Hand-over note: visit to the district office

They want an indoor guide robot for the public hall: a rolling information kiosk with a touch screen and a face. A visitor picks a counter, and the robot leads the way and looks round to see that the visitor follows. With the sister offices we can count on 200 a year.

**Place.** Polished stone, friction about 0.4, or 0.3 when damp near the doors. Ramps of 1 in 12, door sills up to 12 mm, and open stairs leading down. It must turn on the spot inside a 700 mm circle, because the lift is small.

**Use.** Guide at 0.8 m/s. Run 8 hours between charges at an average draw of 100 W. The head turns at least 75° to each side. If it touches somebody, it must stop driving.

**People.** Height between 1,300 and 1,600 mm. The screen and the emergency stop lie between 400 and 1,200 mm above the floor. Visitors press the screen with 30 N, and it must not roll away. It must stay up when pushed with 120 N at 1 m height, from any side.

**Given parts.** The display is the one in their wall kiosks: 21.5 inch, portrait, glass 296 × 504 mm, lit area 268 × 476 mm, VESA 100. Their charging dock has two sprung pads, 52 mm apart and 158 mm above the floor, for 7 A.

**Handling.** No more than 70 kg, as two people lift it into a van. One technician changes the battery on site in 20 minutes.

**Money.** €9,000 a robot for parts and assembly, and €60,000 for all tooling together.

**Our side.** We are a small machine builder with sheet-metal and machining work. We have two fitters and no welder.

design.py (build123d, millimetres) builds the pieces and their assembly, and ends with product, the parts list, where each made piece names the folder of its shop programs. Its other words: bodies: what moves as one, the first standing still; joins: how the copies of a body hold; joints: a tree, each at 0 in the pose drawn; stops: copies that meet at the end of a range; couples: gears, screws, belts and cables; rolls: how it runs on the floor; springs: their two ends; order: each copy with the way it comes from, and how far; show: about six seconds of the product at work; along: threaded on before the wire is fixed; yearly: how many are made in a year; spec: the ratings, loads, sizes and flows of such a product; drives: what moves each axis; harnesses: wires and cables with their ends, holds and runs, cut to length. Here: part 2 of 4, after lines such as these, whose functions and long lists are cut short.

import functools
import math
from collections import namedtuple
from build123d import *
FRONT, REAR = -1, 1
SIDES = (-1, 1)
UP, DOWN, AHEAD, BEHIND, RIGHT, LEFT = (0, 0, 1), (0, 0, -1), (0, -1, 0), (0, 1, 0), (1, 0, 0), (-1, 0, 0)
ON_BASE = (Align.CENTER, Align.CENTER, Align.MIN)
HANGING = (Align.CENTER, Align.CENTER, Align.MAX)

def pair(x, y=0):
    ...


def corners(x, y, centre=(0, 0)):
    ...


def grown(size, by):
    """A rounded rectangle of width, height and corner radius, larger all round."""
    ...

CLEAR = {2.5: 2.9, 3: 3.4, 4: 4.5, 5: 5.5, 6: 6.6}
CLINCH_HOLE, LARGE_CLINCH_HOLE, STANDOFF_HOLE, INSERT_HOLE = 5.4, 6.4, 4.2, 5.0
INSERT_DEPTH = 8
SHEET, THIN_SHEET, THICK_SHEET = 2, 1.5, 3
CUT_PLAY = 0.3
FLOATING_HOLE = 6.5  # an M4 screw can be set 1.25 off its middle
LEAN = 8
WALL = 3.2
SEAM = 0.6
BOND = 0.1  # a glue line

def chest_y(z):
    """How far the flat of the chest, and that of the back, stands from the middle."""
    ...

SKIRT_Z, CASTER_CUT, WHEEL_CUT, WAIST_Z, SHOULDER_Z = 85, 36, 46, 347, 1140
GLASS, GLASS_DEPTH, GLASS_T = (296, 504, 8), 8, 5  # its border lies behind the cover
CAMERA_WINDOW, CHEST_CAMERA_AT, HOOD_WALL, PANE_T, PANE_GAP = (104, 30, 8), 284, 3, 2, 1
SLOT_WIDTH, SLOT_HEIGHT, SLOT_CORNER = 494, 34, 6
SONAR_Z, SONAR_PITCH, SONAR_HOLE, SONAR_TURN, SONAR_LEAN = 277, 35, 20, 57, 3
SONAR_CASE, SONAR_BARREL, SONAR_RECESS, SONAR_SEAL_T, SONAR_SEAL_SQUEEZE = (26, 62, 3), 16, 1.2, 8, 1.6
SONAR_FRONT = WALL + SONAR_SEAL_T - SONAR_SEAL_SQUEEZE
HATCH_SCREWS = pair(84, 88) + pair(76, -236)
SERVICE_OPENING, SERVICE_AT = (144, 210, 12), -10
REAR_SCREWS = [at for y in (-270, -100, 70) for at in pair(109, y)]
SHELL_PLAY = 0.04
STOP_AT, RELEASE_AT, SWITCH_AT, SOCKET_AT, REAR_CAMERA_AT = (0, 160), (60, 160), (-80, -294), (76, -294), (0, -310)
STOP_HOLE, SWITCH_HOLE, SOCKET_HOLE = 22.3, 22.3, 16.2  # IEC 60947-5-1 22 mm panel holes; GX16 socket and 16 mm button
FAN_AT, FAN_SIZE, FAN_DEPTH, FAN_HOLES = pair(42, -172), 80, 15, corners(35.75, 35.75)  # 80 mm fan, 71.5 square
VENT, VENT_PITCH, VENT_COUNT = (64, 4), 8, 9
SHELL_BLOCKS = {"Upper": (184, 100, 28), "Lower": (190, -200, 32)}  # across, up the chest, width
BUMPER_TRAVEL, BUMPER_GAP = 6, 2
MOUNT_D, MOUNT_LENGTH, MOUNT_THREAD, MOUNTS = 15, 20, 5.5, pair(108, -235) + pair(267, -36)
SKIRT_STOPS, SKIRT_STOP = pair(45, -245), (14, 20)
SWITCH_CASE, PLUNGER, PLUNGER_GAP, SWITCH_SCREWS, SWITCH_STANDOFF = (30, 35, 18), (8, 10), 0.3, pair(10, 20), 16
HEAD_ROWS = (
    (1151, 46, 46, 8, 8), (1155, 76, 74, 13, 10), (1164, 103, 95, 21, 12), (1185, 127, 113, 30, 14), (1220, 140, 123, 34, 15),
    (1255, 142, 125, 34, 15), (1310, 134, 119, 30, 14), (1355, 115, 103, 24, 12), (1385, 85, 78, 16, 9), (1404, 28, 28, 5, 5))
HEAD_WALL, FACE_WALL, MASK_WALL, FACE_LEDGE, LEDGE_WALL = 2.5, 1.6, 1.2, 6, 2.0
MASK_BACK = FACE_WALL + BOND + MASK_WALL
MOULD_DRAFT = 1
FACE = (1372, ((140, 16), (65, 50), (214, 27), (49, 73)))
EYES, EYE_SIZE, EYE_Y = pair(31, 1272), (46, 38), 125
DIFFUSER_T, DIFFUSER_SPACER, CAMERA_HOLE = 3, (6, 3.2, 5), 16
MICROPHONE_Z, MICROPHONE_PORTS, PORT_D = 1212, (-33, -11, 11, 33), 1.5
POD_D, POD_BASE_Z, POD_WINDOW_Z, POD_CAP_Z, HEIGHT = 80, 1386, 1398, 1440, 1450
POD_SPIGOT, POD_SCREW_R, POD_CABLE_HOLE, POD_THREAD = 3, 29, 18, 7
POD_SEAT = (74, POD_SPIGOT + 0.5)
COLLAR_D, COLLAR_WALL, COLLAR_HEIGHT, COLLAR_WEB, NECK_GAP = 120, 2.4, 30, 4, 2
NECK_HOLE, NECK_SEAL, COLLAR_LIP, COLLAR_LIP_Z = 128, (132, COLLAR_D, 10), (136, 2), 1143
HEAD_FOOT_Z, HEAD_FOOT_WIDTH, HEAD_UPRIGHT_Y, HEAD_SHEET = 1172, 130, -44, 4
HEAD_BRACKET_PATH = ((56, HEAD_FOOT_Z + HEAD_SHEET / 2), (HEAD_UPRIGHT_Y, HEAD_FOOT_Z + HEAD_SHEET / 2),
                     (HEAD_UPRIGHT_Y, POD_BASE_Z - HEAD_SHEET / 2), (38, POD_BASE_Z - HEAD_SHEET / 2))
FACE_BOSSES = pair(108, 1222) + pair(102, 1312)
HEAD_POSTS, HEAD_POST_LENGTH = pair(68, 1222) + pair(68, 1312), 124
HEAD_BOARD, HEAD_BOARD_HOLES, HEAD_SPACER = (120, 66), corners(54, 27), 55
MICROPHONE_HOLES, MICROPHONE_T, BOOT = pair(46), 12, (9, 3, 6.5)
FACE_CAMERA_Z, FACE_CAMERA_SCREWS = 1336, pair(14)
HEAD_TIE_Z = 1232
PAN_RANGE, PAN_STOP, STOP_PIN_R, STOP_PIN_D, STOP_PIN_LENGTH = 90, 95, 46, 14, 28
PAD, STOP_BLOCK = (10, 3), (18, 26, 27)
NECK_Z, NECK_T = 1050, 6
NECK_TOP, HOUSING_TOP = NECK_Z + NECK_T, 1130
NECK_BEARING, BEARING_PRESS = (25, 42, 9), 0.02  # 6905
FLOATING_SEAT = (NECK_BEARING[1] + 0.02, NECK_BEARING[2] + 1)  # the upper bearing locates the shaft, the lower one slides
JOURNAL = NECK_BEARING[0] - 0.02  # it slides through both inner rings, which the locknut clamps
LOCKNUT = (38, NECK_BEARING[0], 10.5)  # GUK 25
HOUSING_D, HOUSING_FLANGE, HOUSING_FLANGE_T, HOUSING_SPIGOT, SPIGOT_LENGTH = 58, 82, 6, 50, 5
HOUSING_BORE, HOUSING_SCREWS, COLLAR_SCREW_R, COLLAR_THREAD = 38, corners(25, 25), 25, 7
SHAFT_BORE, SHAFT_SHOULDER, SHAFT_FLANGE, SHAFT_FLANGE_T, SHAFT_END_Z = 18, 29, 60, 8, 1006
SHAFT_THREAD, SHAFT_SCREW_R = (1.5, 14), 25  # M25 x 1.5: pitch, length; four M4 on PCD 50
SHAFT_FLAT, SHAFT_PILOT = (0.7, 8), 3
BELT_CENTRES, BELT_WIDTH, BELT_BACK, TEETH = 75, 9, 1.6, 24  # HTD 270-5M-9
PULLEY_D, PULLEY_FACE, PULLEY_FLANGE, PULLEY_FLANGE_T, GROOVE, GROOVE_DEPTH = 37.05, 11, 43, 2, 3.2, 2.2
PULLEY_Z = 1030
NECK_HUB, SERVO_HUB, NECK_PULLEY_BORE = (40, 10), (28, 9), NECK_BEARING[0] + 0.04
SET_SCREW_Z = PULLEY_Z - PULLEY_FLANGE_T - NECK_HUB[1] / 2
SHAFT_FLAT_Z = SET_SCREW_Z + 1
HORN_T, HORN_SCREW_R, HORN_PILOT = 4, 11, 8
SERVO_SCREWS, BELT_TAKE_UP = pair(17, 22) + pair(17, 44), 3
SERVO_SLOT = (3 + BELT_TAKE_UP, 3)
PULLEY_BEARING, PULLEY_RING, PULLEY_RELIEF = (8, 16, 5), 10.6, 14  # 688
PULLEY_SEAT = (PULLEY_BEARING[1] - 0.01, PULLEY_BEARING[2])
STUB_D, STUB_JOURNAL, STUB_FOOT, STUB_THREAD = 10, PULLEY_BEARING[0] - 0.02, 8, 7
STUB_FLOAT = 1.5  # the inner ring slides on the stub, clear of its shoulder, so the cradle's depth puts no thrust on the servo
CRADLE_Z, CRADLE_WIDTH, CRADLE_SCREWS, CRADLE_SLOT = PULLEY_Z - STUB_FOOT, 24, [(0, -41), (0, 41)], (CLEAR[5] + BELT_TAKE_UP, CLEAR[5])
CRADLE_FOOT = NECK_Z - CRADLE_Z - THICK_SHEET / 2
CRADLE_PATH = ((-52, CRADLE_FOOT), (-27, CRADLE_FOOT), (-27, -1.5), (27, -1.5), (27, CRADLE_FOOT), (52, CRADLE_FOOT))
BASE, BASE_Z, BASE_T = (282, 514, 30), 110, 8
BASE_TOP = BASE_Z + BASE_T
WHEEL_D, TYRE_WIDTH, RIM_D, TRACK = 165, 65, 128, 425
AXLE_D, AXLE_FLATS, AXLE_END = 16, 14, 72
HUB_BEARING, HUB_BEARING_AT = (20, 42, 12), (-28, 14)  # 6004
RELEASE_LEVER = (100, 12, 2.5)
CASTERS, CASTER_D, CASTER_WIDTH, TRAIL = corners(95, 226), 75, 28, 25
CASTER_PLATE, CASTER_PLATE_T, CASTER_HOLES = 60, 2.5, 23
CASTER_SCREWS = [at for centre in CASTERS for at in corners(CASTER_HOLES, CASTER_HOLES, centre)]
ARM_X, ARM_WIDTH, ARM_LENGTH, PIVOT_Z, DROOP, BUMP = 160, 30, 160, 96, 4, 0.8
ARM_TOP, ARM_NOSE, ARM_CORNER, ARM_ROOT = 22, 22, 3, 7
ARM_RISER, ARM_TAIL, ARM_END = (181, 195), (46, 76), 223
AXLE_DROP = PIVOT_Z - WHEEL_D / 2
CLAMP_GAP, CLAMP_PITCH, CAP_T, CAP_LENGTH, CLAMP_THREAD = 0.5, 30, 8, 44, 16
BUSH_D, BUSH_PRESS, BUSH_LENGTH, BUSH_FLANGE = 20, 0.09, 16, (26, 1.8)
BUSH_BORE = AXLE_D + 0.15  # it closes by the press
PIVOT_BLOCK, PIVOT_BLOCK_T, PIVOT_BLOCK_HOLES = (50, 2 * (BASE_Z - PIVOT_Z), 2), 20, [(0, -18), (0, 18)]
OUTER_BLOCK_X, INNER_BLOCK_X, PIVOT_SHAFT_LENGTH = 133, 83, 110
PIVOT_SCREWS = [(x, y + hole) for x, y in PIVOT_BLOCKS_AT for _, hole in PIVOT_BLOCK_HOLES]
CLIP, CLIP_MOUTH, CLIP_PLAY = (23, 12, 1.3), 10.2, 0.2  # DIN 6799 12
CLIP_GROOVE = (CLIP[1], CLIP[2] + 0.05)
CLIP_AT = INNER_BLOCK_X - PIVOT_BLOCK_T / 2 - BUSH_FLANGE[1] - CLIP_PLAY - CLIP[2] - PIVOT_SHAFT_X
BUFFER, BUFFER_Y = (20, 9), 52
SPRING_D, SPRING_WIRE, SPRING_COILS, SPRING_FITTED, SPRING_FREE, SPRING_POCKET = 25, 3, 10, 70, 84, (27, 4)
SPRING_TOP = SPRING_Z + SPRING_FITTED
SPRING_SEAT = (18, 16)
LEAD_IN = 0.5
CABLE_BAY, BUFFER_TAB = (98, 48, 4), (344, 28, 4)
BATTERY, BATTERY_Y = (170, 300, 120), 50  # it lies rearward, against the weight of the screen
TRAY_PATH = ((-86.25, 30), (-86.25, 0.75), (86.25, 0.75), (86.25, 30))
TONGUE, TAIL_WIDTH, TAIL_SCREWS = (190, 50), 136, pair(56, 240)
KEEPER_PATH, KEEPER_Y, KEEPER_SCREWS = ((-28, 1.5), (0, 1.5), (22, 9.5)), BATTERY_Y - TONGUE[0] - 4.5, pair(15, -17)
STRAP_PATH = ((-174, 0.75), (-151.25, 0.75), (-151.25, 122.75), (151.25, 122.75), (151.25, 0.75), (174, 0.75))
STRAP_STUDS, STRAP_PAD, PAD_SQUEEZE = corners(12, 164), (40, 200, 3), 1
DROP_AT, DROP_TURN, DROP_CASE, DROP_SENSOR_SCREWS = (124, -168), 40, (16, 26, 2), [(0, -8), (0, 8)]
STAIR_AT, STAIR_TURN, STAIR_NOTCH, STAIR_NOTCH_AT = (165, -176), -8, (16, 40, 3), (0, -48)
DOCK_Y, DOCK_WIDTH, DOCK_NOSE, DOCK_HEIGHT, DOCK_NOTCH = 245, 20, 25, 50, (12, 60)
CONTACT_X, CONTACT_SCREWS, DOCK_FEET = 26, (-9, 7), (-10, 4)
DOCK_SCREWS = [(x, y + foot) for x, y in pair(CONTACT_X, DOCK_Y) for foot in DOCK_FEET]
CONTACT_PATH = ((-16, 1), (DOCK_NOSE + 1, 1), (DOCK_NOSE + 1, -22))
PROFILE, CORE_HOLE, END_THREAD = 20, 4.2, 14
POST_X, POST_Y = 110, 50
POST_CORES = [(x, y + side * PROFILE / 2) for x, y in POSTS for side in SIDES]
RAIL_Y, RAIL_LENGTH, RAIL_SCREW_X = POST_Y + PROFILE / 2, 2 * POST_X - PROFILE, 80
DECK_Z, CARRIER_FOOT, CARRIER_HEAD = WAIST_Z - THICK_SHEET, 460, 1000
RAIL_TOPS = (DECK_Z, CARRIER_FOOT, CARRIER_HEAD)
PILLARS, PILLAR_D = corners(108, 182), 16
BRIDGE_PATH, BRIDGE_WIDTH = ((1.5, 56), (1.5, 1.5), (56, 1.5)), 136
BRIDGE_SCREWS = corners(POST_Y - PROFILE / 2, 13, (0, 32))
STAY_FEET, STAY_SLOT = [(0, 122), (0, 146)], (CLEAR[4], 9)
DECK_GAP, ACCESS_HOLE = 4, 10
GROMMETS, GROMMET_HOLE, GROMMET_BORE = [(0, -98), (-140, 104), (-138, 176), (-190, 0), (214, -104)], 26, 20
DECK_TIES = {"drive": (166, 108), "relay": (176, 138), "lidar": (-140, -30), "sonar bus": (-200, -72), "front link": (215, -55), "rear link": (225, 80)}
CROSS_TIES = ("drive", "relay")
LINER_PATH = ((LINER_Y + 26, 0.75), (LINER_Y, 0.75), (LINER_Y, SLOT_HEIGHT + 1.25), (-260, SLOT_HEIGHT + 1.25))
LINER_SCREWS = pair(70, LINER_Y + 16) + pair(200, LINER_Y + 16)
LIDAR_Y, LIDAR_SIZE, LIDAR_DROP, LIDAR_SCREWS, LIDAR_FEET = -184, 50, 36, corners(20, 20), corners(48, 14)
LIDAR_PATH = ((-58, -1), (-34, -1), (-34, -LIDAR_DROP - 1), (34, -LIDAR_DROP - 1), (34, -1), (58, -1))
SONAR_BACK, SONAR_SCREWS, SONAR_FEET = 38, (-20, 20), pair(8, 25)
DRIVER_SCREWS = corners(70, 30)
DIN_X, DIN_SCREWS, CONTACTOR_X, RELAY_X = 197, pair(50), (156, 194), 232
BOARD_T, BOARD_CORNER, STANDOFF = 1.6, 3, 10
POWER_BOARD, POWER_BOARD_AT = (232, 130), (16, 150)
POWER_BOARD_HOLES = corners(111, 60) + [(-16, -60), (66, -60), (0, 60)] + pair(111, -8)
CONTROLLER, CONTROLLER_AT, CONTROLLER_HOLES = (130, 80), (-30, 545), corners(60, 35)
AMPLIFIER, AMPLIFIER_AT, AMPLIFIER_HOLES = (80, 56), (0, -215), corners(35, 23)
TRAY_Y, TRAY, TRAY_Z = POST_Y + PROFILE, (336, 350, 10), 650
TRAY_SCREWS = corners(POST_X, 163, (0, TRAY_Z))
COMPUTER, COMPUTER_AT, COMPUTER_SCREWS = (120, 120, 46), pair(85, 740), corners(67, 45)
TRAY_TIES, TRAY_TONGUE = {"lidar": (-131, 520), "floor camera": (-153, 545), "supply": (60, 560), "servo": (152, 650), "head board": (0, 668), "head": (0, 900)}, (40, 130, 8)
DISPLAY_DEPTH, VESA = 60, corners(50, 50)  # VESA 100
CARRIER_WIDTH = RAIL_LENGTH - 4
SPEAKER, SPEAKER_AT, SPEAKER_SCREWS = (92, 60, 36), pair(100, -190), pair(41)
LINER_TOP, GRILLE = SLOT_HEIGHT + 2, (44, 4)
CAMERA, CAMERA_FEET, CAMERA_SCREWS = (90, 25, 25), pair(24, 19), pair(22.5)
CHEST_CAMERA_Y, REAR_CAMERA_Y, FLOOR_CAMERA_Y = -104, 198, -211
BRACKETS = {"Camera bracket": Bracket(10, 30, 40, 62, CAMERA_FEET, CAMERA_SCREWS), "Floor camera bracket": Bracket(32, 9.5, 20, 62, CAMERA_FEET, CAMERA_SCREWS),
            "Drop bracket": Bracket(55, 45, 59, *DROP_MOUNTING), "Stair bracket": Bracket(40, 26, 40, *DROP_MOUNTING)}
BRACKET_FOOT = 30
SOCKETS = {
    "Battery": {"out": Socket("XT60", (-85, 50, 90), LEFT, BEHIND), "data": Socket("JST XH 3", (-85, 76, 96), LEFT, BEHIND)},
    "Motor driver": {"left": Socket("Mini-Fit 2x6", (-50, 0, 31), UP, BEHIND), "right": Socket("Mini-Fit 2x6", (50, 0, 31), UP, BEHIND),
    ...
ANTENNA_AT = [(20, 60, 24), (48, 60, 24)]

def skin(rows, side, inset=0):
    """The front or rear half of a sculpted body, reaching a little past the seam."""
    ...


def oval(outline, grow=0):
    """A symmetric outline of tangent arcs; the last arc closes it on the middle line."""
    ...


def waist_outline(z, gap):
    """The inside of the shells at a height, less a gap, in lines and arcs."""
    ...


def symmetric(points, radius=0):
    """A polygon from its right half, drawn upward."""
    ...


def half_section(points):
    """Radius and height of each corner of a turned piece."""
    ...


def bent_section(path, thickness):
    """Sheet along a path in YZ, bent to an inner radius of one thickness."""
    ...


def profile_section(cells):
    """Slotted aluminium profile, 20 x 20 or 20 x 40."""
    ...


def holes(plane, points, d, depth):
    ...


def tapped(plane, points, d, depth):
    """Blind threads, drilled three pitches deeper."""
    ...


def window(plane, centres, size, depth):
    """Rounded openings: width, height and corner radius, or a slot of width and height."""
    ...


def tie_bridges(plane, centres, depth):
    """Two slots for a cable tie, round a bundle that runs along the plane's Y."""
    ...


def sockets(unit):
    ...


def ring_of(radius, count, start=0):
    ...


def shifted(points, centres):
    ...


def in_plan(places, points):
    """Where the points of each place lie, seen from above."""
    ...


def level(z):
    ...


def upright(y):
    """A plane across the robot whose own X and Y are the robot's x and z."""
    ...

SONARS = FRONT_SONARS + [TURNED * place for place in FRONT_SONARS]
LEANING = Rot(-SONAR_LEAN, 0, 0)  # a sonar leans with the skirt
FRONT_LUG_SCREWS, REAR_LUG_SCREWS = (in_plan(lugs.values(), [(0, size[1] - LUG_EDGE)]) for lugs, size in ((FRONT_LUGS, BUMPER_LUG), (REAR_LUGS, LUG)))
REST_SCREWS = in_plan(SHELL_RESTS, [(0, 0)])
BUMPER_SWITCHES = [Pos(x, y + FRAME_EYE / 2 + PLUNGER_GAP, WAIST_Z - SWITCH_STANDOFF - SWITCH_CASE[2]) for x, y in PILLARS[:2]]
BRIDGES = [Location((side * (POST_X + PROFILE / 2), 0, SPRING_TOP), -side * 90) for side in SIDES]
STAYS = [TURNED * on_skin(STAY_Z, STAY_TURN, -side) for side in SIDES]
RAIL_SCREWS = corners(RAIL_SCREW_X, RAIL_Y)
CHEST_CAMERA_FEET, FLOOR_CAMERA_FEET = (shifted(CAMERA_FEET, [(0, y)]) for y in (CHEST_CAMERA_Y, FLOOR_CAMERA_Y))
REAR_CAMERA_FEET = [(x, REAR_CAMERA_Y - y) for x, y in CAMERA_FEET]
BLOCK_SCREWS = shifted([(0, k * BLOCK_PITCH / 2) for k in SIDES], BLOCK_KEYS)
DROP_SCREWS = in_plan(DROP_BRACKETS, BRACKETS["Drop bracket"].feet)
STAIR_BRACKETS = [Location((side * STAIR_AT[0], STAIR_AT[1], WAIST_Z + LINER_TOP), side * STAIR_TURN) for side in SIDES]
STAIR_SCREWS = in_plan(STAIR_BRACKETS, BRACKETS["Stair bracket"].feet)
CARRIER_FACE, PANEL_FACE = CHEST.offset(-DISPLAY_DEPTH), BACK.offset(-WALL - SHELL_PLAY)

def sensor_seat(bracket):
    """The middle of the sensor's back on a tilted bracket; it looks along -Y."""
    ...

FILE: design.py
def make_slot_liner():
    """Back and roof of the lidar's slot; the speakers sound down through the roof, and the floor camera and two drop sensors look out through its notches."""
    with BuildPart() as liner:
        extrude(bent_section(LINER_PATH, THIN_SHEET), SLOT_WIDTH / 2 - 2, both=True)
        extrude(waist_outline(WAIST_Z + SLOT_HEIGHT, 1), 2 * SLOT_HEIGHT, both=True, mode=Mode.INTERSECT)
        holes(Plane.XY, LINER_SCREWS, CLEAR[4], THIN_SHEET)
        holes(level(LINER_TOP), shifted(SPEAKER_SCREWS, SPEAKER_AT), CLEAR[3], THIN_SHEET)
        window(level(LINER_TOP), shifted([(0, k * VENT_PITCH) for k in range(-2, 3)], SPEAKER_AT), GRILLE, THIN_SHEET)
        window(level(LINER_TOP), [(0, FLOOR_CAMERA_Y - 26)], (CAMERA[0] + 4, 60, 3), THIN_SHEET)
        for place in STAIR_BRACKETS:
            window(Plane(Pos(0, 0, -WAIST_Z) * place), [STAIR_NOTCH_AT], STAIR_NOTCH, THIN_SHEET)
        holes(level(LINER_TOP), FLOOR_CAMERA_FEET + STAIR_SCREWS, CLINCH_HOLE, THIN_SHEET)
    return liner.part


# ---- Head

def stop_pad_places():
    """The pads' backs, on the collar's two stop blocks."""
    return [Rot(0, 0, side * PAN_STOP) * Pos(-side * (STOP_PIN_D / 2 + PAD[1]), STOP_PIN_R, 20) * Rot(0, -side * 90, 0) for side in SIDES]


def make_neck_collar():
    with BuildPart() as collar:
        Cylinder(COLLAR_D / 2, COLLAR_HEIGHT, align=ON_BASE)
        holes(level(COLLAR_HEIGHT), [(0, 0)], COLLAR_D - 2 * COLLAR_WALL, COLLAR_HEIGHT - COLLAR_WEB)
        for side in SIDES:
            with Locations(Rot(0, 0, side * PAN_STOP) * Pos(-side * (STOP_PIN_D / 2 + PAD[1] + STOP_BLOCK[0] / 2), STOP_PIN_R)):
                Box(*STOP_BLOCK, align=ON_BASE)
        Cylinder(COLLAR_D / 2, COLLAR_HEIGHT, align=ON_BASE, mode=Mode.INTERSECT)
        with BuildSketch(level(COLLAR_LIP_Z - HOUSING_TOP)):
            Circle(COLLAR_LIP[0] / 2)
            Circle((COLLAR_D - COLLAR_WALL) / 2, mode=Mode.SUBTRACT)
        extrude(amount=COLLAR_LIP[1])
        chamfer(collar.edges().filter_by(GeomType.CIRCLE).group_by(SortBy.RADIUS)[-1].sort_by(Axis.Z)[-1], COLLAR_LIP[1] / 2)
        holes(Plane.XY, [(0, 0)], HOUSING_BORE, COLLAR_WEB)
        holes(Plane.XY, ring_of(COLLAR_SCREW_R, 3, 90), CLEAR[3], COLLAR_WEB)
    return collar.part


def make_neck_seal():
    return make_tube(*NECK_SEAL)


@functools.cache
def face_plug(grow):
    """The face's outline drawn through the front of the head; its draft widens it to the front."""
    middle, reach = -100, 45
    spread = reach * math.tan(math.radians(MOULD_DRAFT))
    with BuildPart() as plug:
        loft([upright(middle - k * reach) * oval(FACE, grow + k * spread) for k in SIDES], ruled=True)
    return plug.part


@functools.cache
def head_bosses(side, points, y, d, inset):
    """Drafted cones from a plane across the head out to a depth under its skin."""
    length = 70
    with BuildPart() as bosses:
        with Locations(*[Plane((x, y, z), z_dir=(0, side, 0)) for x, z in points]):
            Cone(d / 2, d / 2 + length * math.tan(math.radians(MOULD_DRAFT)), length, align=ON_BASE)
        if inset:
            add(skin(HEAD_ROWS, side, inset), mode=Mode.INTERSECT)
    return bosses.part


FACE_BOSS_Y, REAR_BOSS_Y = HEAD_UPRIGHT_Y - HEAD_SHEET / 2, HEAD_UPRIGHT_Y + HEAD_SHEET / 2 + HEAD_POST_LENGTH


@functools.cache
def head_outside(side):
    """The solid half head, with the face's rebate or the wells of the rear screws."""
    with BuildPart() as rebate:
        add(face_plug(SEAM))
        add(skin(HEAD_ROWS, FRONT, MASK_BACK + BOND), mode=Mode.SUBTRACT)
    with BuildPart() as outside:
        add(skin(HEAD_ROWS, side))
        add(rebate.part if side == FRONT else head_bosses(REAR, tuple(HEAD_POSTS), REAR_BOSS_Y + SHEET, 9, 0), mode=Mode.SUBTRACT)
    return outside.part


@functools.cache
def head_room(side):
    """The room in a half head, round its bosses and the ledge of the face."""
    with BuildPart() as ledge:
        add(face_plug(SEAM + HEAD_WALL))
        add(skin(HEAD_ROWS, FRONT, MASK_BACK + BOND + LEDGE_WALL), mode=Mode.SUBTRACT)
    with BuildPart() as room:
        add(skin(HEAD_ROWS, side, HEAD_WALL))
        if side == FRONT:
            add(ledge.part, mode=Mode.SUBTRACT)
            add(head_bosses(FRONT, tuple(FACE_BOSSES), FACE_BOSS_Y, 6.6, 0), mode=Mode.SUBTRACT)
            with Locations(*[upright(FACE_BOSS_Y).location * Pos(*at) for at in FACE_BOSSES]):
                Cone(1.5, 1.35, 13, align=ON_BASE)
        else:
            add(head_bosses(REAR, tuple(HEAD_POSTS), REAR_BOSS_Y, 13, 0), mode=Mode.SUBTRACT)
    return room.part


HEAD_OPENINGS = ((HEAD_ROWS[0][0], COLLAR_D + 2 * NECK_GAP), (HEAD_ROWS[-1][0], POD_D + 2 * SEAM))


def make_head_shell(side):
    with BuildPart() as shell:
        add(head_outside(side))
        split(bisect_by=Plane((0, side * SEAM / 2, 0), z_dir=(0, side, 0)))
        add(head_room(side), mode=Mode.SUBTRACT)
        for z, d in HEAD_OPENINGS:
            holes(level(z), [(0, 0)], d, 10)
        if side == FRONT:
            add(face_plug(-FACE_LEDGE), mode=Mode.SUBTRACT)
        else:
            holes(upright(REAR_BOSS_Y), HEAD_POSTS, CLEAR[4], 2 * SHEET)
    return shell.part


def make_front_head_shell():
    return make_head_shell(FRONT)


def make_rear_head_shell():
    return make_head_shell(REAR)


def face_layer(front, back):
    add(skin(HEAD_ROWS, FRONT, front))
    extrude(upright(-EYE_Y) * oval(FACE), 70, both=True, mode=Mode.INTERSECT)
    add(skin(HEAD_ROWS, FRONT, back), mode=Mode.SUBTRACT)
    holes(upright(-EYE_Y), [(x, MICROPHONE_Z) for x in MICROPHONE_PORTS], PORT_D, 20)


def make_face_window():
    with BuildPart() as face:
        face_layer(0, FACE_WALL)
    return face.part


def make_face_mask():
    """Behind the smoked window it hides all but the eyes and the camera."""
    with BuildPart() as mask:
        face_layer(FACE_WALL + BOND, MASK_BACK)
        window(upright(-EYE_Y), EYES, EYE_SIZE, 20)
        holes(upright(-EYE_Y), [(0, FACE_CAMERA_Z)], CAMERA_HOLE, 30)
    return mask.part


def make_eye_diffuser():
    """Blends the LEDs of each eye into a soft shape."""
    with BuildPart() as diffuser:
        with BuildSketch():
            RectangleRounded(*HEAD_BOARD, 2 * BOARD_CORNER)
        extrude(amount=DIFFUSER_T)
        holes(Plane.XY, HEAD_BOARD_HOLES, CLEAR[3], DIFFUSER_T)
    return diffuser.part


POD_R, POD_SPIGOT_R, POD_BASE_T = POD_D / 2, POD_SEAT[0] / 2 - BOND, POD_WINDOW_Z - POD_BASE_Z
POD_CAP_T, POD_CAP_EDGE = HEIGHT - POD_CAP_Z, 6
POD_SCREWS = ring_of(POD_SCREW_R, 3, 90)


def make_pod_base():
    with BuildPart() as base:
        Cylinder(POD_R, POD_BASE_T, align=ON_BASE)
        Cylinder(POD_SPIGOT_R, POD_BASE_T + POD_SPIGOT, align=ON_BASE)
        chamfer(base.edges().group_by(Axis.Z)[-1], LEAD_IN)
        holes(Plane.XY, [(0, 0)], POD_CABLE_HOLE, 20)
        holes(Plane.XY, POD_SCREWS, CLEAR[3], 20)
    return base.part


def make_pod_lidar():
    """A bought puck that scans all round through its tinted wall, over the counters and chairs."""
    with BuildPart() as puck:
        Cylinder(POD_R, POD_CAP_Z - POD_WINDOW_Z, align=ON_BASE)
        holes(Plane.XY, [(0, 0)], *POD_SEAT)
        holes(level(POD_SEAT[1]), POD_SCREWS, 3, POD_THREAD)
        sockets("Pod lidar")
    return puck.part


def make_pod_lidar_cap():
    with BuildPart() as cap:
        Cylinder(POD_R, POD_CAP_T, align=ON_BASE)
        fillet(cap.edges().group_by(Axis.Z)[-1], POD_CAP_EDGE)
    return cap.part


def make_head_bracket():
    web = upright(HEAD_UPRIGHT_Y)
    with BuildPart() as bracket:
        extrude(bent_section(HEAD_BRACKET_PATH, HEAD_SHEET), 120, both=True)
        outline = symmetric([(HEAD_FOOT_WIDTH / 2, 1160), (HEAD_FOOT_WIDTH / 2, 1190), (115, 1208), (115, 1275), (109, 1324), (38, 1366), (38, 1400)], 6)
        extrude(Plane.XZ * outline, 80, both=True, mode=Mode.INTERSECT)
        holes(level(HEAD_FOOT_Z), [(0, 0)], SHAFT_SHOULDER + CUT_PLAY, HEAD_SHEET)
        holes(level(HEAD_FOOT_Z), ring_of(SHAFT_SCREW_R, 4, 45), CLEAR[4], HEAD_SHEET)
        holes(level(HEAD_FOOT_Z), [(0, STOP_PIN_R)], CLEAR[5], HEAD_SHEET)
        holes(web, FACE_BOSSES, 3.9, HEAD_SHEET)
        holes(web, HEAD_POSTS, CLEAR[4], HEAD_SHEET)
        holes(web, HEAD_SPACERS + shifted(FACE_CAMERA_SCREWS, [(0, FACE_CAMERA_Z)]), CLEAR[3], HEAD_SHEET)
        window(web, [(0, FACE_CAMERA_Z)], (17, 18, 4), HEAD_SHEET)
        window(web, [(0, EYES[0][1])], (80, 40, 8), HEAD_SHEET)
        window(web, [(SOCKETS["Microphone array"]["usb"].at[0], MICROPHONE_Z + 8)], (22, 40, 6), HEAD_SHEET)
        tie_bridges(web, [(0, HEAD_TIE_Z)], HEAD_SHEET)
        window(level(POD_BASE_Z), [(0, 0)], (42, 22), HEAD_SHEET)
        holes(level(POD_BASE_Z), POD_SCREWS, CLEAR[3], HEAD_SHEET)
    return bracket.part


HEAD_SPACERS = shifted(HEAD_BOARD_HOLES, [(0, EYES[0][1])]) + shifted(MICROPHONE_HOLES, [(0, MICROPHONE_Z)])

# Turned posts: diameter, length, thread, its depth, and whether both ends are tapped
POST_SIZES = {"Pillar": (PILLAR_D, DECK_Z - BASE_TOP, 6, 13, True), "Head post": (10, HEAD_POST_LENGTH, 4, 9, True),
              "Stop pin": (STOP_PIN_D, STOP_PIN_LENGTH, 5, 9, False), "Spring seat": (*SPRING_SEAT, 5, 9, False), "Skirt stop": (*SKIRT_STOP, 5, 9, False)}


def make_round_post(name):
    d, length, thread, depth, both_ends = POST_SIZES[name]
    with BuildPart() as post:
        Cylinder(d / 2, length, align=HANGING)
        chamfer(post.edges().filter_by(GeomType.CIRCLE), LEAD_IN)
        tapped(Plane.XY, [(0, 0)], thread, depth)
        if both_ends:
            tapped(level(-length), [(0, 0)], thread, depth)
    return post.part


# ---- Pan drive

def make_neck_plate():
    with BuildPart() as plate:
        extrude(symmetric([(34, -100), (34, -72), (122, -72), (122, 72)], 6), NECK_T)
        holes(Plane.XY, [(0, 0)], HOUSING_SPIGOT + CUT_PLAY, NECK_T)
        holes(Plane.XY, POST_CORES, CLEAR[5], NECK_T)
        holes(Plane.XY, HOUSING_SCREWS + shifted(CRADLE_SCREWS, [(BELT_CENTRES, 0)]), 5, NECK_T)
        holes(Plane.XY, CHEST_CAMERA_FEET, 4, NECK_T)
        window(Plane.XY, [(BELT_CENTRES, 0)], (SERVO_HUB[0] + 2 + BELT_TAKE_UP, SERVO_HUB[0] + 2), NECK_T)
        window(Plane.XY, shifted(SERVO_SCREWS, [(BELT_CENTRES, 0)]), SERVO_SLOT, NECK_T)
    return plate.part


HOUSING_LENGTH = HOUSING_TOP - NECK_TOP


def make_neck_housing():
    _, seat, width = NECK_BEARING
    with BuildPart() as housing:
        Cylinder(HOUSING_D / 2, HOUSING_LENGTH, align=ON_BASE)
        Cylinder(HOUSING_FLANGE / 2, HOUSING_FLANGE_T, align=ON_BASE)
        Cylinder(HOUSING_SPIGOT / 2, SPIGOT_LENGTH, align=HANGING)
        Hole(HOUSING_BORE / 2)
        holes(level(HOUSING_LENGTH), [(0, 0)], seat - BEARING_PRESS, width)
        holes(level(-SPIGOT_LENGTH), [(0, 0)], *FLOATING_SEAT)
        ends = housing.edges().filter_by(GeomType.CIRCLE).group_by(Axis.Z)
        chamfer(ends[0] + ends[-1], LEAD_IN)
        holes(Plane.XY, HOUSING_SCREWS, CLEAR[5], HOUSING_FLANGE_T)
        tapped(level(HOUSING_LENGTH), ring_of(COLLAR_SCREW_R, 3, 90), 3, COLLAR_THREAD)
    return housing.part


SHAFT_LENGTH, SHAFT_NECK = HEAD_FOOT_Z - SHAFT_END_Z, HEAD_FOOT_Z - HOUSING_TOP


def make_neck_shaft():
    journal = JOURNAL / 2
    with BuildPart() as shaft:
        Cylinder(SHAFT_SHOULDER / 2, SHAFT_PILOT, align=ON_BASE)
        Cylinder(SHAFT_FLANGE / 2, SHAFT_FLANGE_T, align=HANGING)
        Cylinder(SHAFT_SHOULDER / 2, SHAFT_NECK, align=HANGING)
        Cylinder(journal, SHAFT_LENGTH, align=HANGING)
        Hole(SHAFT_BORE / 2)
        ends = shaft.edges().filter_by(GeomType.CIRCLE).group_by(Axis.Z)
        chamfer(ends[0] + ends[-1], LEAD_IN)
        holes(Plane.XY, ring_of(SHAFT_SCREW_R, 4, 45), 4, SHAFT_FLANGE_T)
        with Locations((-journal, 0, SHAFT_FLAT_Z - HEAD_FOOT_Z)):
            Box(2 * SHAFT_FLAT[0], 2 * journal, SHAFT_FLAT[1], mode=Mode.SUBTRACT)
    return shaft.part


LOWER_BEARING_Z, UPPER_BEARING_Z = NECK_TOP - SPIGOT_LENGTH, HOUSING_TOP - NECK_BEARING[2]
SPACER_BORE = NECK_BEARING[0] + 0.1
SPACER_LENGTHS = {"Bearing spacer": UPPER_BEARING_Z - LOWER_BEARING_Z - NECK_BEARING[2], "Pulley spacer": LOWER_BEARING_Z - PULLEY_Z - PULLEY_FACE}

def make_tube(d, bore, length):
    with BuildPart() as tube:
        Cylinder(d / 2, length, align=ON_BASE)
        Hole(bore / 2)
    return tube.part


def make_spacer(name):
    return make_tube(SHAFT_SHOULDER, SPACER_BORE, SPACER_LENGTHS[name])


def toothed_pulley(hub, bore):
    """Teeth upward from z = 0, flange and hub below."""
    with BuildSketch() as teeth:
        Circle(PULLEY_D / 2)
        with PolarLocations(PULLEY_D / 2 - GROOVE_DEPTH + GROOVE, TEETH):
            SlotOverall(2 * GROOVE, GROOVE, mode=Mode.SUBTRACT)
    extrude(teeth.sketch, PULLEY_FACE)
    Cylinder(PULLEY_FLANGE / 2, PULLEY_FLANGE_T, align=HANGING)
    Cylinder(hub[0] / 2, PULLEY_FLANGE_T + hub[1], align=HANGING)
    Hole(bore / 2)


def make_neck_pulley():
    with BuildPart() as pulley:
        toothed_pulley(NECK_HUB, NECK_PULLEY_BORE)
        holes(Plane.YZ.offset(-NECK_HUB[0] / 2), [(0, SET_SCREW_Z - PULLEY_Z)], 4, 10)
    return pulley.part


def make_servo_pulley():
    with BuildPart() as pulley:
        toothed_pulley(SERVO_HUB, HORN_PILOT)
        holes(Plane.XY, ring_of(HORN_SCREW_R, 4), CLEAR[2.5], 20)
        holes(level(PULLEY_FACE), [(0, 0)], PULLEY_RELIEF, PULLEY_SEAT[1] + LEAD_IN)
        holes(level(PULLEY_FACE), [(0, 0)], *PULLEY_SEAT)
        chamfer(pulley.edges(Select.LAST).filter_by(GeomType.CIRCLE).sort_by(Axis.Z)[-1], CUT_PLAY)
    return pulley.part


def make_pulley_stub():
    with BuildPart() as stub:
        Cylinder(STUB_D / 2, STUB_FOOT - STUB_FLOAT, align=ON_BASE)
        Cylinder(STUB_JOURNAL / 2, STUB_FOOT + PULLEY_BEARING[2] - LEAD_IN, align=ON_BASE)
        chamfer(stub.edges().sort_by(Axis.Z)[-1], LEAD_IN)
        tapped(Plane.XY, [(0, 0)], 4, STUB_THREAD)
    return stub.part


def make_pulley_cradle():
    with BuildPart() as cradle:
        extrude(bent_section(CRADLE_PATH, THICK_SHEET), CRADLE_WIDTH / 2, both=True)
        holes(Plane.XY, [(0, 0)], CLEAR[4], THICK_SHEET)
        window(level(CRADLE_FOOT), CRADLE_SCREWS, CRADLE_SLOT, THICK_SHEET)
    return cradle.part


def make_belt():
    # The belt's back
    with BuildPart() as belt:
        with BuildSketch():
            SlotCenterToCenter(BELT_CENTRES, PULLEY_D + 2 * BELT_BACK)
            SlotCenterToCenter(BELT_CENTRES, PULLEY_D + 0.04, mode=Mode.SUBTRACT)
        extrude(amount=BELT_WIDTH)
    return belt.part


def make_locknut():
    with BuildPart() as nut:
        add(make_tube(*LOCKNUT))
        with PolarLocations(LOCKNUT[0] / 2, 4):
            Box(4, 5, LOCKNUT[2], align=ON_BASE, mode=Mode.SUBTRACT)
    return nut.part


def make_pan_servo():
    with BuildPart() as servo:
        with Locations((0, 17.5)):
            Box(40.2, 61, 41, align=ON_BASE)
        fillet(servo.edges().filter_by(Axis.Z), 2)
        holes(Plane.XY, [(0, 0)], 8.1, 8.1)
        holes(Plane.XY, SERVO_SCREWS, 2.5, 6)
        sockets("Pan servo")
    return servo.part


def make_servo_horn():
    with BuildPart() as horn:
        revolve(half_section([(0, -HORN_T - 2), (3.95, -HORN_T - 2), (3.95, -HORN_T), (14, -HORN_T), (14, -0.1), (4, -0.1), (4, 8), (0, 8)]), Axis.Z)
        holes(Plane.XY, ring_of(HORN_SCREW_R, 4), 2.5, HORN_T)
    return horn.part


# ---- Chassis

BASE_THREADS = {6: CASTER_SCREWS + PIVOT_SCREWS, 5: TAIL_SCREWS, 4: DROP_SCREWS + shifted(KEEPER_SCREWS, [(0, KEEPER_Y)])}


def make_base_plate():
    with BuildPart() as plate:
        with BuildSketch():
            RectangleRounded(*BASE)
            with Locations((0, BUFFER_Y + 2)):
                RectangleRounded(*BUFFER_TAB)
        extrude(amount=BASE_T)
        window(Plane.XY, pair(BASE[0] / 2), CABLE_BAY, BASE_T)
        window(Plane.XY, pair(CONTACT_X, BASE[1] / 2), DOCK_NOTCH, BASE_T)
        holes(Plane.XY, PILLARS, CLEAR[6], BASE_T)
        holes(Plane.XY, POST_CORES + SKIRT_STOPS, CLEAR[5], BASE_T)
        for thread, points in BASE_THREADS.items():
            holes(Plane.XY, points, thread, BASE_T)
    return plate.part


CLAMPS = {"pivot": (0, 0), "axle": (ARM_LENGTH, -AXLE_DROP)}
CLAMP_FACE = CLAMP_GAP - AXLE_FLATS / 2
ARM_FOOT = CLAMP_FACE - AXLE_DROP
AXLE_SLOT = (AXLE_D + 0.1, AXLE_FLATS - CLAMP_GAP)
CLAMP_SCREWS = [(0, k * CLAMP_PITCH / 2) for k in SIDES]


def arm_outline():
    (front, back), (under, over) = ARM_RISER, ARM_TAIL
    roots = [(2 * ARM_NOSE, CLAMP_FACE), (back, under), (front, ARM_TOP)]
    points = [(-ARM_NOSE, CLAMP_FACE), roots[0], (ARM_LENGTH - 2 * ARM_NOSE, ARM_FOOT), (back, ARM_FOOT), roots[1], (ARM_END, under), (ARM_END, over),
              (front, over), roots[2], (-ARM_NOSE, ARM_TOP)]
    with BuildSketch() as sketch:
        Polygon(*points, align=None)
        for point in points:
            fillet(sketch.vertices().sort_by_distance(point)[0], ARM_ROOT if point in roots else ARM_CORNER)
    return sketch.sketch


def make_swing_arm():
    """A cap clamps the flats of the pivot shaft in its nose, another those of the axle; its tail swings between two buffers."""
    with BuildPart() as arm:
        extrude(Plane.YZ * arm_outline(), ARM_WIDTH / 2, both=True)
        for y, z in CLAMPS.values():
            with Locations((0, y, z + CLAMP_FACE)):
                Box(ARM_WIDTH, *AXLE_SLOT, align=ON_BASE, mode=Mode.SUBTRACT)
            tapped(level(z + CLAMP_FACE), shifted(CLAMP_SCREWS, [(0, y)]), 6, CLAMP_THREAD)
        holes(level(ARM_TOP), [(0, ARM_LENGTH)], *SPRING_POCKET)
    return arm.part


def make_axle_cap():
    with BuildPart() as cap:
        with BuildSketch():
            RectangleRounded(ARM_WIDTH - 2, CAP_LENGTH, 4)
        extrude(amount=CAP_T)
        holes(Plane.XY, CLAMP_SCREWS, CLEAR[6], CAP_T)
    return cap.part


def make_pivot_block():
    with BuildPart() as block:
        with BuildSketch(Plane.YZ):
            RectangleRounded(*PIVOT_BLOCK)
        extrude(amount=PIVOT_BLOCK_T / 2, both=True)
        holes(Plane.YZ, [(0, 0)], BUSH_D, PIVOT_BLOCK_T)
        chamfer(block.edges(Select.LAST).filter_by(GeomType.CIRCLE), LEAD_IN)
        holes(Plane.XY, PIVOT_BLOCK_HOLES, CLEAR[6], PIVOT_BLOCK[1])
    return block.part


def make_pivot_shaft():
    """Bright bar of the axles' size, with the same flats at its outer end and a groove for the E-clip at its inner end."""
    with BuildPart() as shaft:
        Cylinder(AXLE_D / 2, PIVOT_SHAFT_LENGTH, align=ON_BASE)
        chamfer(shaft.edges().filter_by(GeomType.CIRCLE), LEAD_IN)
        with Locations(*[(x, 0, z) for x, z in pair(AXLE_FLATS / 2 + 1, PIVOT_SHAFT_LENGTH)]):
            Box(2, AXLE_D, ARM_WIDTH, align=HANGING, mode=Mode.SUBTRACT)
        with BuildSketch(level(CLIP_AT)):
            Circle(AXLE_D / 2)
            Circle(CLIP_GROOVE[0] / 2, mode=Mode.SUBTRACT)
        extrude(amount=CLIP_GROOVE[1], mode=Mode.SUBTRACT)
    return shaft.part


def make_pivot_clip():
    with BuildPart() as clip:
        with BuildSketch():
            Circle(CLIP[0] / 2)
            Circle(CLIP[1] / 2, mode=Mode.SUBTRACT)
            Rectangle(CLIP[0], CLIP_MOUTH, align=(Align.MIN, Align.CENTER), mode=Mode.SUBTRACT)
        extrude(amount=CLIP[2])
    return clip.part


def make_pivot_bush():
    with BuildPart() as bush:
        Cylinder((BUSH_D + BUSH_PRESS) / 2, BUSH_LENGTH, align=ON_BASE)
        chamfer(bush.edges().sort_by(Axis.Z)[-1], LEAD_IN)
        Cylinder(BUSH_FLANGE[0] / 2, BUSH_FLANGE[1], align=HANGING)
        Hole(BUSH_BORE / 2)
    return bush.part


def make_spring_bridge():
    with BuildPart() as bridge:
        extrude(bent_section(BRIDGE_PATH, THICK_SHEET), BRIDGE_WIDTH / 2, both=True)
        fillet(bridge.edges().filter_by(Axis.Z).group_by(Axis.Y)[-1], 8)
        holes(Plane.XZ, BRIDGE_SCREWS, LARGE_CLINCH_HOLE, THICK_SHEET)
        holes(Plane.XY, [(0, ARM_X - POST_X - PROFILE / 2)], CLEAR[5], THICK_SHEET)
        holes(Plane.XY, [at for foot in in_plan([BRIDGES[1].inverse() * STAYS[1]], STAY_FEET) for at in pair(*foot)], CLINCH_HOLE, THICK_SHEET)
    return bridge.part


def make_hub_stator():
    """Wound core, brake and fixed axle; the leads leave through the axle's end."""
    shoulder = TRACK / 2 - ARM_X - ARM_WIDTH / 2
    with BuildPart() as stator:
        revolve(half_section([(0, -AXLE_END), (AXLE_D / 2, -AXLE_END), (AXLE_D / 2, -shoulder), (10, -shoulder), (10, -16), (13, -16), (13, -12),
                              (53, -12), (53, 10), (13, 10), (13, 14), (10, 14), (10, 25), (0, 25)]), Axis.Z)
        with PolarLocations(46, 27):
            Box(16, 2.5, 30, mode=Mode.SUBTRACT)
        with Locations(*[(0, k * (AXLE_FLATS / 2 + 2), -shoulder) for k in SIDES]):
            Box(AXLE_D, 4, AXLE_END, align=HANGING, mode=Mode.SUBTRACT)
        # The lever that frees the brake for pushing is reached behind the tyre
        with BuildSketch(level(CLAMP_GAP - shoulder)):
            Circle(AXLE_D)
            with Locations((RELEASE_LEVER[0] / 2, 0)):
                SlotCenterToCenter(*RELEASE_LEVER[:2])
        extrude(amount=RELEASE_LEVER[2])
    return stator.part


def make_hub_rotor():
    """Rim with its magnets, and both side covers."""
    rim, seat = RIM_D / 2, HUB_BEARING[1] / 2
    with BuildPart() as rotor:
        revolve(half_section([(10.3, -30), (rim, -30), (rim, 30), (56, 30), (52, 24), (30, 24), (26, 30), (0, 30), (0, 26), (seat, 26), (seat, 14),
                              (54, 14), (54, -16), (seat, -16), (seat, -28), (10.3, -28)]), Axis.Z)
    return rotor.part


def make_tyre():
    with BuildPart() as tyre:
        Cylinder(WHEEL_D / 2, TYRE_WIDTH)
        fillet(tyre.edges().filter_by(GeomType.CIRCLE), 10)
        Hole(RIM_D / 2)
        for z in (-14, -1.5, 11):
            add(Pos(0, 0, z) * make_tube(WHEEL_D + 2, WHEEL_D - 4, 3), mode=Mode.SUBTRACT)
    return tyre.part


RACE_Z, CROWN_Z = 103, 96


def make_caster_plate():
    with BuildPart() as plate:
        with BuildSketch(level(BASE_Z)):
            RectangleRounded(CASTER_PLATE, CASTER_PLATE, 6)
        extrude(amount=-CASTER_PLATE_T)
        revolve(half_section([(0, BASE_Z), (22, BASE_Z), (22, RACE_Z), (5, RACE_Z), (5, CROWN_Z), (10, CROWN_Z), (10, CROWN_Z - 3), (0, CROWN_Z - 3)]), Axis.Z)
        holes(level(BASE_Z), corners(CASTER_HOLES, CASTER_HOLES), 6.5, CASTER_PLATE_T)
    return plate.part


def make_caster_fork():
    axle = (TRAIL, CASTER_D / 2)
    with BuildPart() as fork:
        with BuildSketch(Plane.YZ):
            Polygon((-14, CROWN_Z + 2), (-10, 70), (TRAIL - 8, axle[1] - 6), (TRAIL + 10, axle[1]), (14, CROWN_Z + 2), align=None)
            with Locations(axle):
                Circle(10.5)
        extrude(amount=CASTER_WIDTH / 2 + 3.5, both=True)
        Box(CASTER_WIDTH + 2, 100, CROWN_Z + 0.05, align=ON_BASE, mode=Mode.SUBTRACT)
        with Locations((0, 0, CROWN_Z + 0.05)):
            Cylinder(23, RACE_Z - CROWN_Z - 0.1, align=ON_BASE)
        holes(level(RACE_Z), [(0, 0)], 10.1, 10)
        with Locations((0, *axle)):
            Cylinder(4, CASTER_WIDTH + 7, rotation=(0, 90, 0))
    return fork.part


def make_caster_wheel():
    with BuildPart() as wheel:
        Cylinder(CASTER_D / 2, CASTER_WIDTH)
        fillet(wheel.edges().filter_by(GeomType.CIRCLE), 8)
        for side in SIDES:
            holes(level(side * CASTER_WIDTH / 2), [(0, 0)], 50, 4)
        Cylinder(10, CASTER_WIDTH + 1.8)
        Hole(4.05)
    return wheel.part


def make_battery_tray():
    """A drawer along X: its tongue wedges under the keeper, its tail carries the dock contacts and takes two screws."""
    with BuildPart() as tray:
        extrude(bent_section(TRAY_PATH, THIN_SHEET), BATTERY[1] / 2, both=True)
        with BuildSketch():
            RectangleRounded(*TONGUE, 5, align=(Align.MAX, Align.CENTER))
            RectangleRounded(BASE[1] / 2 - BATTERY_Y, TAIL_WIDTH, 5, align=(Align.MIN, Align.CENTER))
        extrude(amount=THIN_SHEET)
        holes(Plane.XY, [(y, x) for x, y in STRAP_STUDS], 4, THIN_SHEET)
        for points, d in ((DOCK_SCREWS, 4), (TAIL_SCREWS, 5)):
            holes(Plane.XY, [(y - BATTERY_Y, x) for x, y in points], CLEAR[d], THIN_SHEET)
    return tray.part


def make_tray_keeper():
    with BuildPart() as keeper:
        extrude(bent_section(KEEPER_PATH, THICK_SHEET), TONGUE[1] / 2, both=True)
        holes(Plane.XY, KEEPER_SCREWS, CLEAR[4], THICK_SHEET)
    return keeper.part


def make_battery_strap():
    with BuildPart() as strap:
        extrude(bent_section(STRAP_PATH, THIN_SHEET), 22, both=True)
        holes(Plane.XY, STRAP_STUDS, CLEAR[4], THIN_SHEET)
    return strap.part


def make_strap_pad():
    with BuildPart() as pad:
        with BuildSketch():
            RectangleRounded(*STRAP_PAD[:2], 3)
        extrude(amount=STRAP_PAD[2])
    return pad.part


def make_dock_insulator():
    with BuildPart() as insulator:
        with BuildSketch() as side:
            Polygon((-16, 0), (10, 0), (10, 16), (18, 24), (DOCK_NOSE, 24), (DOCK_NOSE, DOCK_HEIGHT), (-16, DOCK_HEIGHT), align=None)
            chamfer(side.vertices().sort_by_distance((DOCK_NOSE, DOCK_HEIGHT))[0], SHEET)
        extrude(amount=DOCK_WIDTH)
        for y, places in ((0, DOCK_FEET), (DOCK_HEIGHT, CONTACT_SCREWS)):
            holes(upright(y), [(x, DOCK_WIDTH / 2) for x in places], INSERT_HOLE, INSERT_DEPTH)
    return insulator.part


def make_dock_contact():
    with BuildPart() as contact:
        extrude(bent_section(CONTACT_PATH, SHEET), DOCK_WIDTH / 2, both=True)
        holes(Plane.XY, [(0, y) for y in CONTACT_SCREWS], CLEAR[4], SHEET)
    return contact.part


# ---- Frame

POST_LENGTH = NECK_Z - BASE_TOP
POST_HOLES = [(PROFILE / 2, top - PROFILE / 2 - BASE_TOP) for top in RAIL_TOPS] + [(x - POST_Y, SPRING_TOP + z - BASE_TOP) for x, z in BRIDGE_SCREWS if x > 0]


def make_post():
    with BuildPart() as post:
        extrude(profile_section(2), POST_LENGTH)
        for z in (0, POST_LENGTH):
            holes(level(z), [(0, k * PROFILE / 2) for k in SIDES], 5, END_THREAD)
        holes(Plane.YZ, POST_HOLES, CLEAR[5], PROFILE)
    return post.part


def make_cross_rail():
    with BuildPart() as rail:
        extrude(profile_section(1), RAIL_LENGTH)
        for z in (0, RAIL_LENGTH):
            holes(level(z), [(0, 0)], 5, END_THREAD)
    return rail.part


def make_sensor_deck():
    with BuildPart() as deck:
        with BuildSketch():
            add(waist_outline(DECK_Z, DECK_GAP))
            split(bisect_by=Plane.ZX)
            add(waist_outline(DECK_Z, BUMPER_TRAVEL + 1))
        extrude(amount=THICK_SHEET, dir=UP)
        window(Plane.XY, pair(POST_X), (PROFILE + 1, 2 * TRAY_Y + 1, 2), THICK_SHEET)
        window(Plane.XY, pair(POST_X - 6), (44, 50, 10), THICK_SHEET)
        holes(Plane.XY, [(0, LIDAR_Y)], LIDAR_SIZE + 2, THICK_SHEET)
        holes(Plane.XY, GROMMETS, GROMMET_HOLE, THICK_SHEET)
        for name, at in DECK_TIES.items():
            tie_bridges(Plane(Location(at, 90 * (name in CROSS_TIES))), [(0, 0)], THICK_SHEET)
        holes(Plane.XY, PILLARS, CLEAR[6], THICK_SHEET)
        holes(Plane.XY, RAIL_SCREWS, CLEAR[5], THICK_SHEET)
        holes(Plane.XY, REAR_LUG_SCREWS + MOUNTS + REST_SCREWS + in_plan(SONARS[3:], SONAR_FEET) + shifted(LIDAR_FEET, [(0, LIDAR_Y)]), CLEAR[4], THICK_SHEET)
        holes(Plane.XY, FRONT_LUG_SCREWS, ACCESS_HOLE, THICK_SHEET)
        holes(Plane.XY, LINER_SCREWS + DRIVER_SCREWS + shifted(DIN_SCREWS, [(DIN_X, 0)]), CLINCH_HOLE, THICK_SHEET)
        holes(Plane.XY, shifted(POWER_BOARD_HOLES, [POWER_BOARD_AT]) + in_plan(BUMPER_SWITCHES, SWITCH_SCREWS), STANDOFF_HOLE, THICK_SHEET)
    return deck.part


def carrier_path(side):
    """From the middle rail out to the leaning web, and back to the top rail."""
    depth = (DISPLAY_DEPTH if side == FRONT else WALL + SHELL_PLAY) + SHEET / 2
    foot, head = CARRIER_FOOT + SHEET / 2, CARRIER_HEAD + SHEET / 2
    web = [(side * (chest_y(z) - depth / math.cos(math.radians(LEAN))), z) for z in (foot, head)]
    return [(side * POST_Y, foot), *web, (side * POST_Y, head)]


def make_display_carrier():
    with BuildPart() as carrier:
        extrude(bent_section(carrier_path(FRONT), SHEET), CARRIER_WIDTH / 2, both=True)
        with BuildSketch(CARRIER_FACE):
            for x, y, width in SHELL_BLOCKS.values():
                with Locations((0, y)):
                    RectangleRounded(2 * x + width - 10, 80, 10)
        extrude(amount=-SHEET)
        for z in (CARRIER_FOOT, CARRIER_HEAD):
            holes(level(z), pair(RAIL_SCREW_X, -RAIL_Y), CLEAR[5], SHEET)
        holes(CARRIER_FACE, VESA + BLOCK_SCREWS, FLOATING_HOLE, 2 * SHEET)
        holes(level(CARRIER_FOOT), [(0, -126)], 24, SHEET)
        holes(CARRIER_FACE, shifted(AMPLIFIER_HOLES, [AMPLIFIER_AT]), STANDOFF_HOLE, 2 * SHEET)
        window(CARRIER_FACE, [(68, 100), (58, -120)], (56, 26, 6), 2 * SHEET)
    return carrier.part


def make_rear_carrier():
    with BuildPart() as carrier:
        extrude(bent_section(carrier_path(REAR), SHEET), CARRIER_WIDTH / 2, both=True)
        with BuildSketch(PANEL_FACE):
            with Locations((0, -100)):
                RectangleRounded(238, 364, 10)
        extrude(amount=-SHEET)
        for z in (CARRIER_FOOT, CARRIER_HEAD):
            holes(level(z), pair(RAIL_SCREW_X, RAIL_Y), CLEAR[5], SHEET)
        window(level(CARRIER_FOOT), [(0, 124)], (160, 88, 12), SHEET)
        holes(level(CARRIER_FOOT), REAR_CAMERA_FEET, CLINCH_HOLE, SHEET)
        window(PANEL_FACE, [(0, SERVICE_AT)], SERVICE_OPENING, 2 * SHEET)
        window(PANEL_FACE, [REAR_CAMERA_AT], CAMERA_WINDOW, 2 * SHEET)
        holes(PANEL_FACE, REAR_SCREWS + HATCH_SCREWS, CLINCH_HOLE, 2 * SHEET)
        holes(PANEL_FACE, FAN_AT, FAN_SIZE - 4, 2 * SHEET)
        holes(PANEL_FACE, shifted(FAN_HOLES, FAN_AT), 4, 2 * SHEET)
        for at, d in ((STOP_AT, STOP_HOLE), (SWITCH_AT, SWITCH_HOLE), (SOCKET_AT, SOCKET_HOLE), (RELEASE_AT, SOCKET_HOLE)):
            holes(PANEL_FACE, [at], d, 2 * SHEET)
    return carrier.part


def make_electronics_tray():
    with BuildPart() as tray:
        with BuildSketch():
            with Locations((0, TRAY_Z)):
                RectangleRounded(*TRAY)
            with Locations((0, TRAY_TIES["head"][1] + 14)):
                RectangleRounded(*TRAY_TONGUE, align=(Align.CENTER, Align.MAX))
        extrude(amount=SHEET)
        holes(Plane.XY, TRAY_SCREWS, CLEAR[5], SHEET)
        holes(Plane.XY, shifted(COMPUTER_SCREWS, COMPUTER_AT), CLINCH_HOLE, SHEET)
        holes(Plane.XY, shifted(CONTROLLER_HOLES, [CONTROLLER_AT]), STANDOFF_HOLE, SHEET)
        tie_bridges(Plane.XY, TRAY_TIES.values(), SHEET)
    return tray.part


def make_lidar_bracket():
    with BuildPart() as bracket:
        extrude(bent_section(LIDAR_PATH, SHEET), LIDAR_SIZE / 2 + 1, both=True)
        holes(Plane.XY, [(y, x) for x, y in LIDAR_FEET], CLINCH_HOLE, SHEET)
        holes(level(-LIDAR_DROP), LIDAR_SCREWS, CLEAR[3], SHEET)
    return bracket.part


def sonar_path(foot_z):
    top, lean = foot_z - SONAR_Z - SHEET / 2, math.radians(SONAR_LEAN)
    return (16, top), *[((SONAR_BACK + SHEET / 2 + z * math.sin(lean)) / math.cos(lean), z) for z in (top, -29)]


def make_sonar_bracket(foot_z):
    with BuildPart() as bracket:
        extrude(bent_section(sonar_path(foot_z), SHEET), 16, both=True)
        holes(level(foot_z - SONAR_Z), SONAR_FEET, CLINCH_HOLE, SHEET)
        holes(Plane(LEANING * upright(SONAR_BACK).location), [(0, z) for z in SONAR_SCREWS], CLEAR[3], 2 * SHEET)
    return bracket.part


def bracket_path(name):
    tip = Vector(0, 0, BRACKETS[name].leg).rotate(Axis.X, BRACKETS[name].tilt)
    return (BRACKET_FOOT, SHEET / 2), (SHEET / 2, SHEET / 2), (SHEET / 2 + tip.Y, SHEET / 2 + tip.Z)


def make_tilted_bracket(name):
    sizes, leg = BRACKETS[name], Plane(sensor_seat(name) * Rot(90, 0, 0))
    with BuildPart() as bracket:
        extrude(bent_section(bracket_path(name), SHEET), sizes.width / 2, both=True)
        holes(Plane.XY, sizes.feet, CLEAR[4], SHEET)
        holes(leg, sizes.screws, CLEAR[3], 2 * SHEET)
        if sizes.window:
            window(leg, [(0, 0)], sizes.window, 2 * SHEET)
    return bracket.part


def make_board(size, mounting_holes):
    with BuildPart() as board:
        with BuildSketch():
            RectangleRounded(*size, BOARD_CORNER)
        extrude(amount=BOARD_T)
        holes(Plane.XY, mounting_holes, 3.2, BOARD_T)
    return board.part


# ---- Bought units

def case(width, length, height, radius=3):
    with BuildSketch() as sketch:
        RectangleRounded(width, length, radius)
    extrude(sketch.sketch, height)


def make_battery():
    with BuildPart() as battery:
        case(*BATTERY, 8)
        chamfer(battery.edges().filter_by(Plane.XY), 2)
        sockets("Battery")
    return battery.part


def make_display():
    with BuildPart() as display:
        with BuildSketch(level(-GLASS_DEPTH - GLASS_T)):
            RectangleRounded(*GLASS)
        extrude(amount=-28)
        with BuildSketch(level(-DISPLAY_DEPTH)):
            RectangleRounded(200, 300, 10)
        extrude(amount=20)
        holes(level(-DISPLAY_DEPTH), VESA, 4, 8)
        sockets("Display")
    return display.part


def make_touch_panel():
    with BuildPart() as panel:
        with BuildSketch(level(-GLASS_DEPTH)):
            RectangleRounded(*GLASS)
        extrude(amount=-GLASS_T)
    return panel.part


def make_computer(name):
    with BuildPart() as computer:
        case(*COMPUTER)
        case(146, 104, SHEET)
        with Locations((0, 0, COMPUTER[2])), GridLocations(8, 0, 14, 1):
            Box(2, COMPUTER[1] - 6, 8, align=ON_BASE)
        holes(Plane.XY, COMPUTER_SCREWS, CLEAR[4], SHEET)
        sockets(name)
        if name == "Navigation computer":
            holes(upright(COMPUTER[1] / 2), [(x, z) for x, _, z in ANTENNA_AT], 6.35, 8)
    return computer.part


def make_antenna():
    with BuildPart() as antenna:
        Cone(5, 3.5, 80, align=ON_BASE)
        fillet(antenna.edges().sort_by(Axis.Z)[-1], 2)
        Cylinder(6.35 / 2, 6, align=HANGING)
    return antenna.part


def make_motor_driver():
    with BuildPart() as driver:
        case(128, 97, 31)
        case(150, 97, SHEET)
        holes(Plane.XY, DRIVER_SCREWS, CLEAR[4], SHEET)
        sockets("Motor driver")
    return driver.part


def make_din_rail():
    # EN 60715 top-hat rail, 35 x 7.5
    with BuildPart() as rail:
        extrude(Plane.YZ * symmetric([(13.5, 0), (13.5, 6.5), (17.5, 6.5), (17.5, 7.5), (12.5, 7.5), (12.5, 1)]), 64, both=True)
        holes(Plane.XY, DIN_SCREWS, CLEAR[4], 1)
    return rail.part


def make_rail_unit(name, width, side_view):
    """A contactor or relay, with the catches that snap under the rail's lips."""
    with BuildPart() as unit:
        extrude(Plane.YZ * symmetric(side_view), width / 2, both=True)
        foot = symmetric([(18, 3), (17, 5.5), (17, 6.45), (17.55, 6.45), (17.55, 7.5)])
        extrude(Plane.YZ * foot, width, both=True, mode=Mode.SUBTRACT)
        with Locations((0, 19.5, 3)):
            Box(width, 1.5, 16, align=ON_BASE, mode=Mode.SUBTRACT)
        sockets(name)
    return unit.part


def make_lidar():
    with BuildPart() as lidar:
        case(LIDAR_SIZE, LIDAR_SIZE, 34, 4)
        with Locations((0, 0, 34)):
            Cone(24, 21, 36, align=ON_BASE)
        holes(Plane.XY, LIDAR_SCREWS, 3, 6)
        sockets("Lidar")
    return lidar.part


def make_sonar():
    with BuildPart() as sonar:
        with BuildSketch(upright(SONAR_BACK)):
            RectangleRounded(*SONAR_CASE)
        extrude(amount=SONAR_BACK - SONAR_FRONT)
        with BuildSketch(upright(SONAR_BACK)):
            with GridLocations(0, SONAR_PITCH, 1, 2):
                Circle(SONAR_BARREL / 2)
        extrude(amount=SONAR_BACK - SONAR_RECESS)
        holes(upright(SONAR_BACK), [(0, z) for z in SONAR_SCREWS], 3, 6)
        sockets("Sonar")
    return sonar.part


def make_sonar_seal():
    """Pressed against the skirt, it keeps the burst from reaching the receiver behind the wall."""
    with BuildPart() as seal:
        with BuildSketch():
            RectangleRounded(*grown(SONAR_CASE, 2))
            with GridLocations(0, SONAR_PITCH, 1, 2):
                Circle(SONAR_BARREL / 2, mode=Mode.SUBTRACT)
        extrude(amount=SONAR_SEAL_T)
    return seal.part


def make_drop_sensor():
    with BuildPart() as sensor:
        with BuildSketch(Plane.XZ):
            RectangleRounded(*DROP_CASE)
        extrude(amount=14)
        with Locations(Plane.XZ):
            Cylinder(5, 18, align=ON_BASE)
        holes(Plane.XZ, DROP_SENSOR_SCREWS, 3, 6)
        sockets("Drop sensor")
    return sensor.part
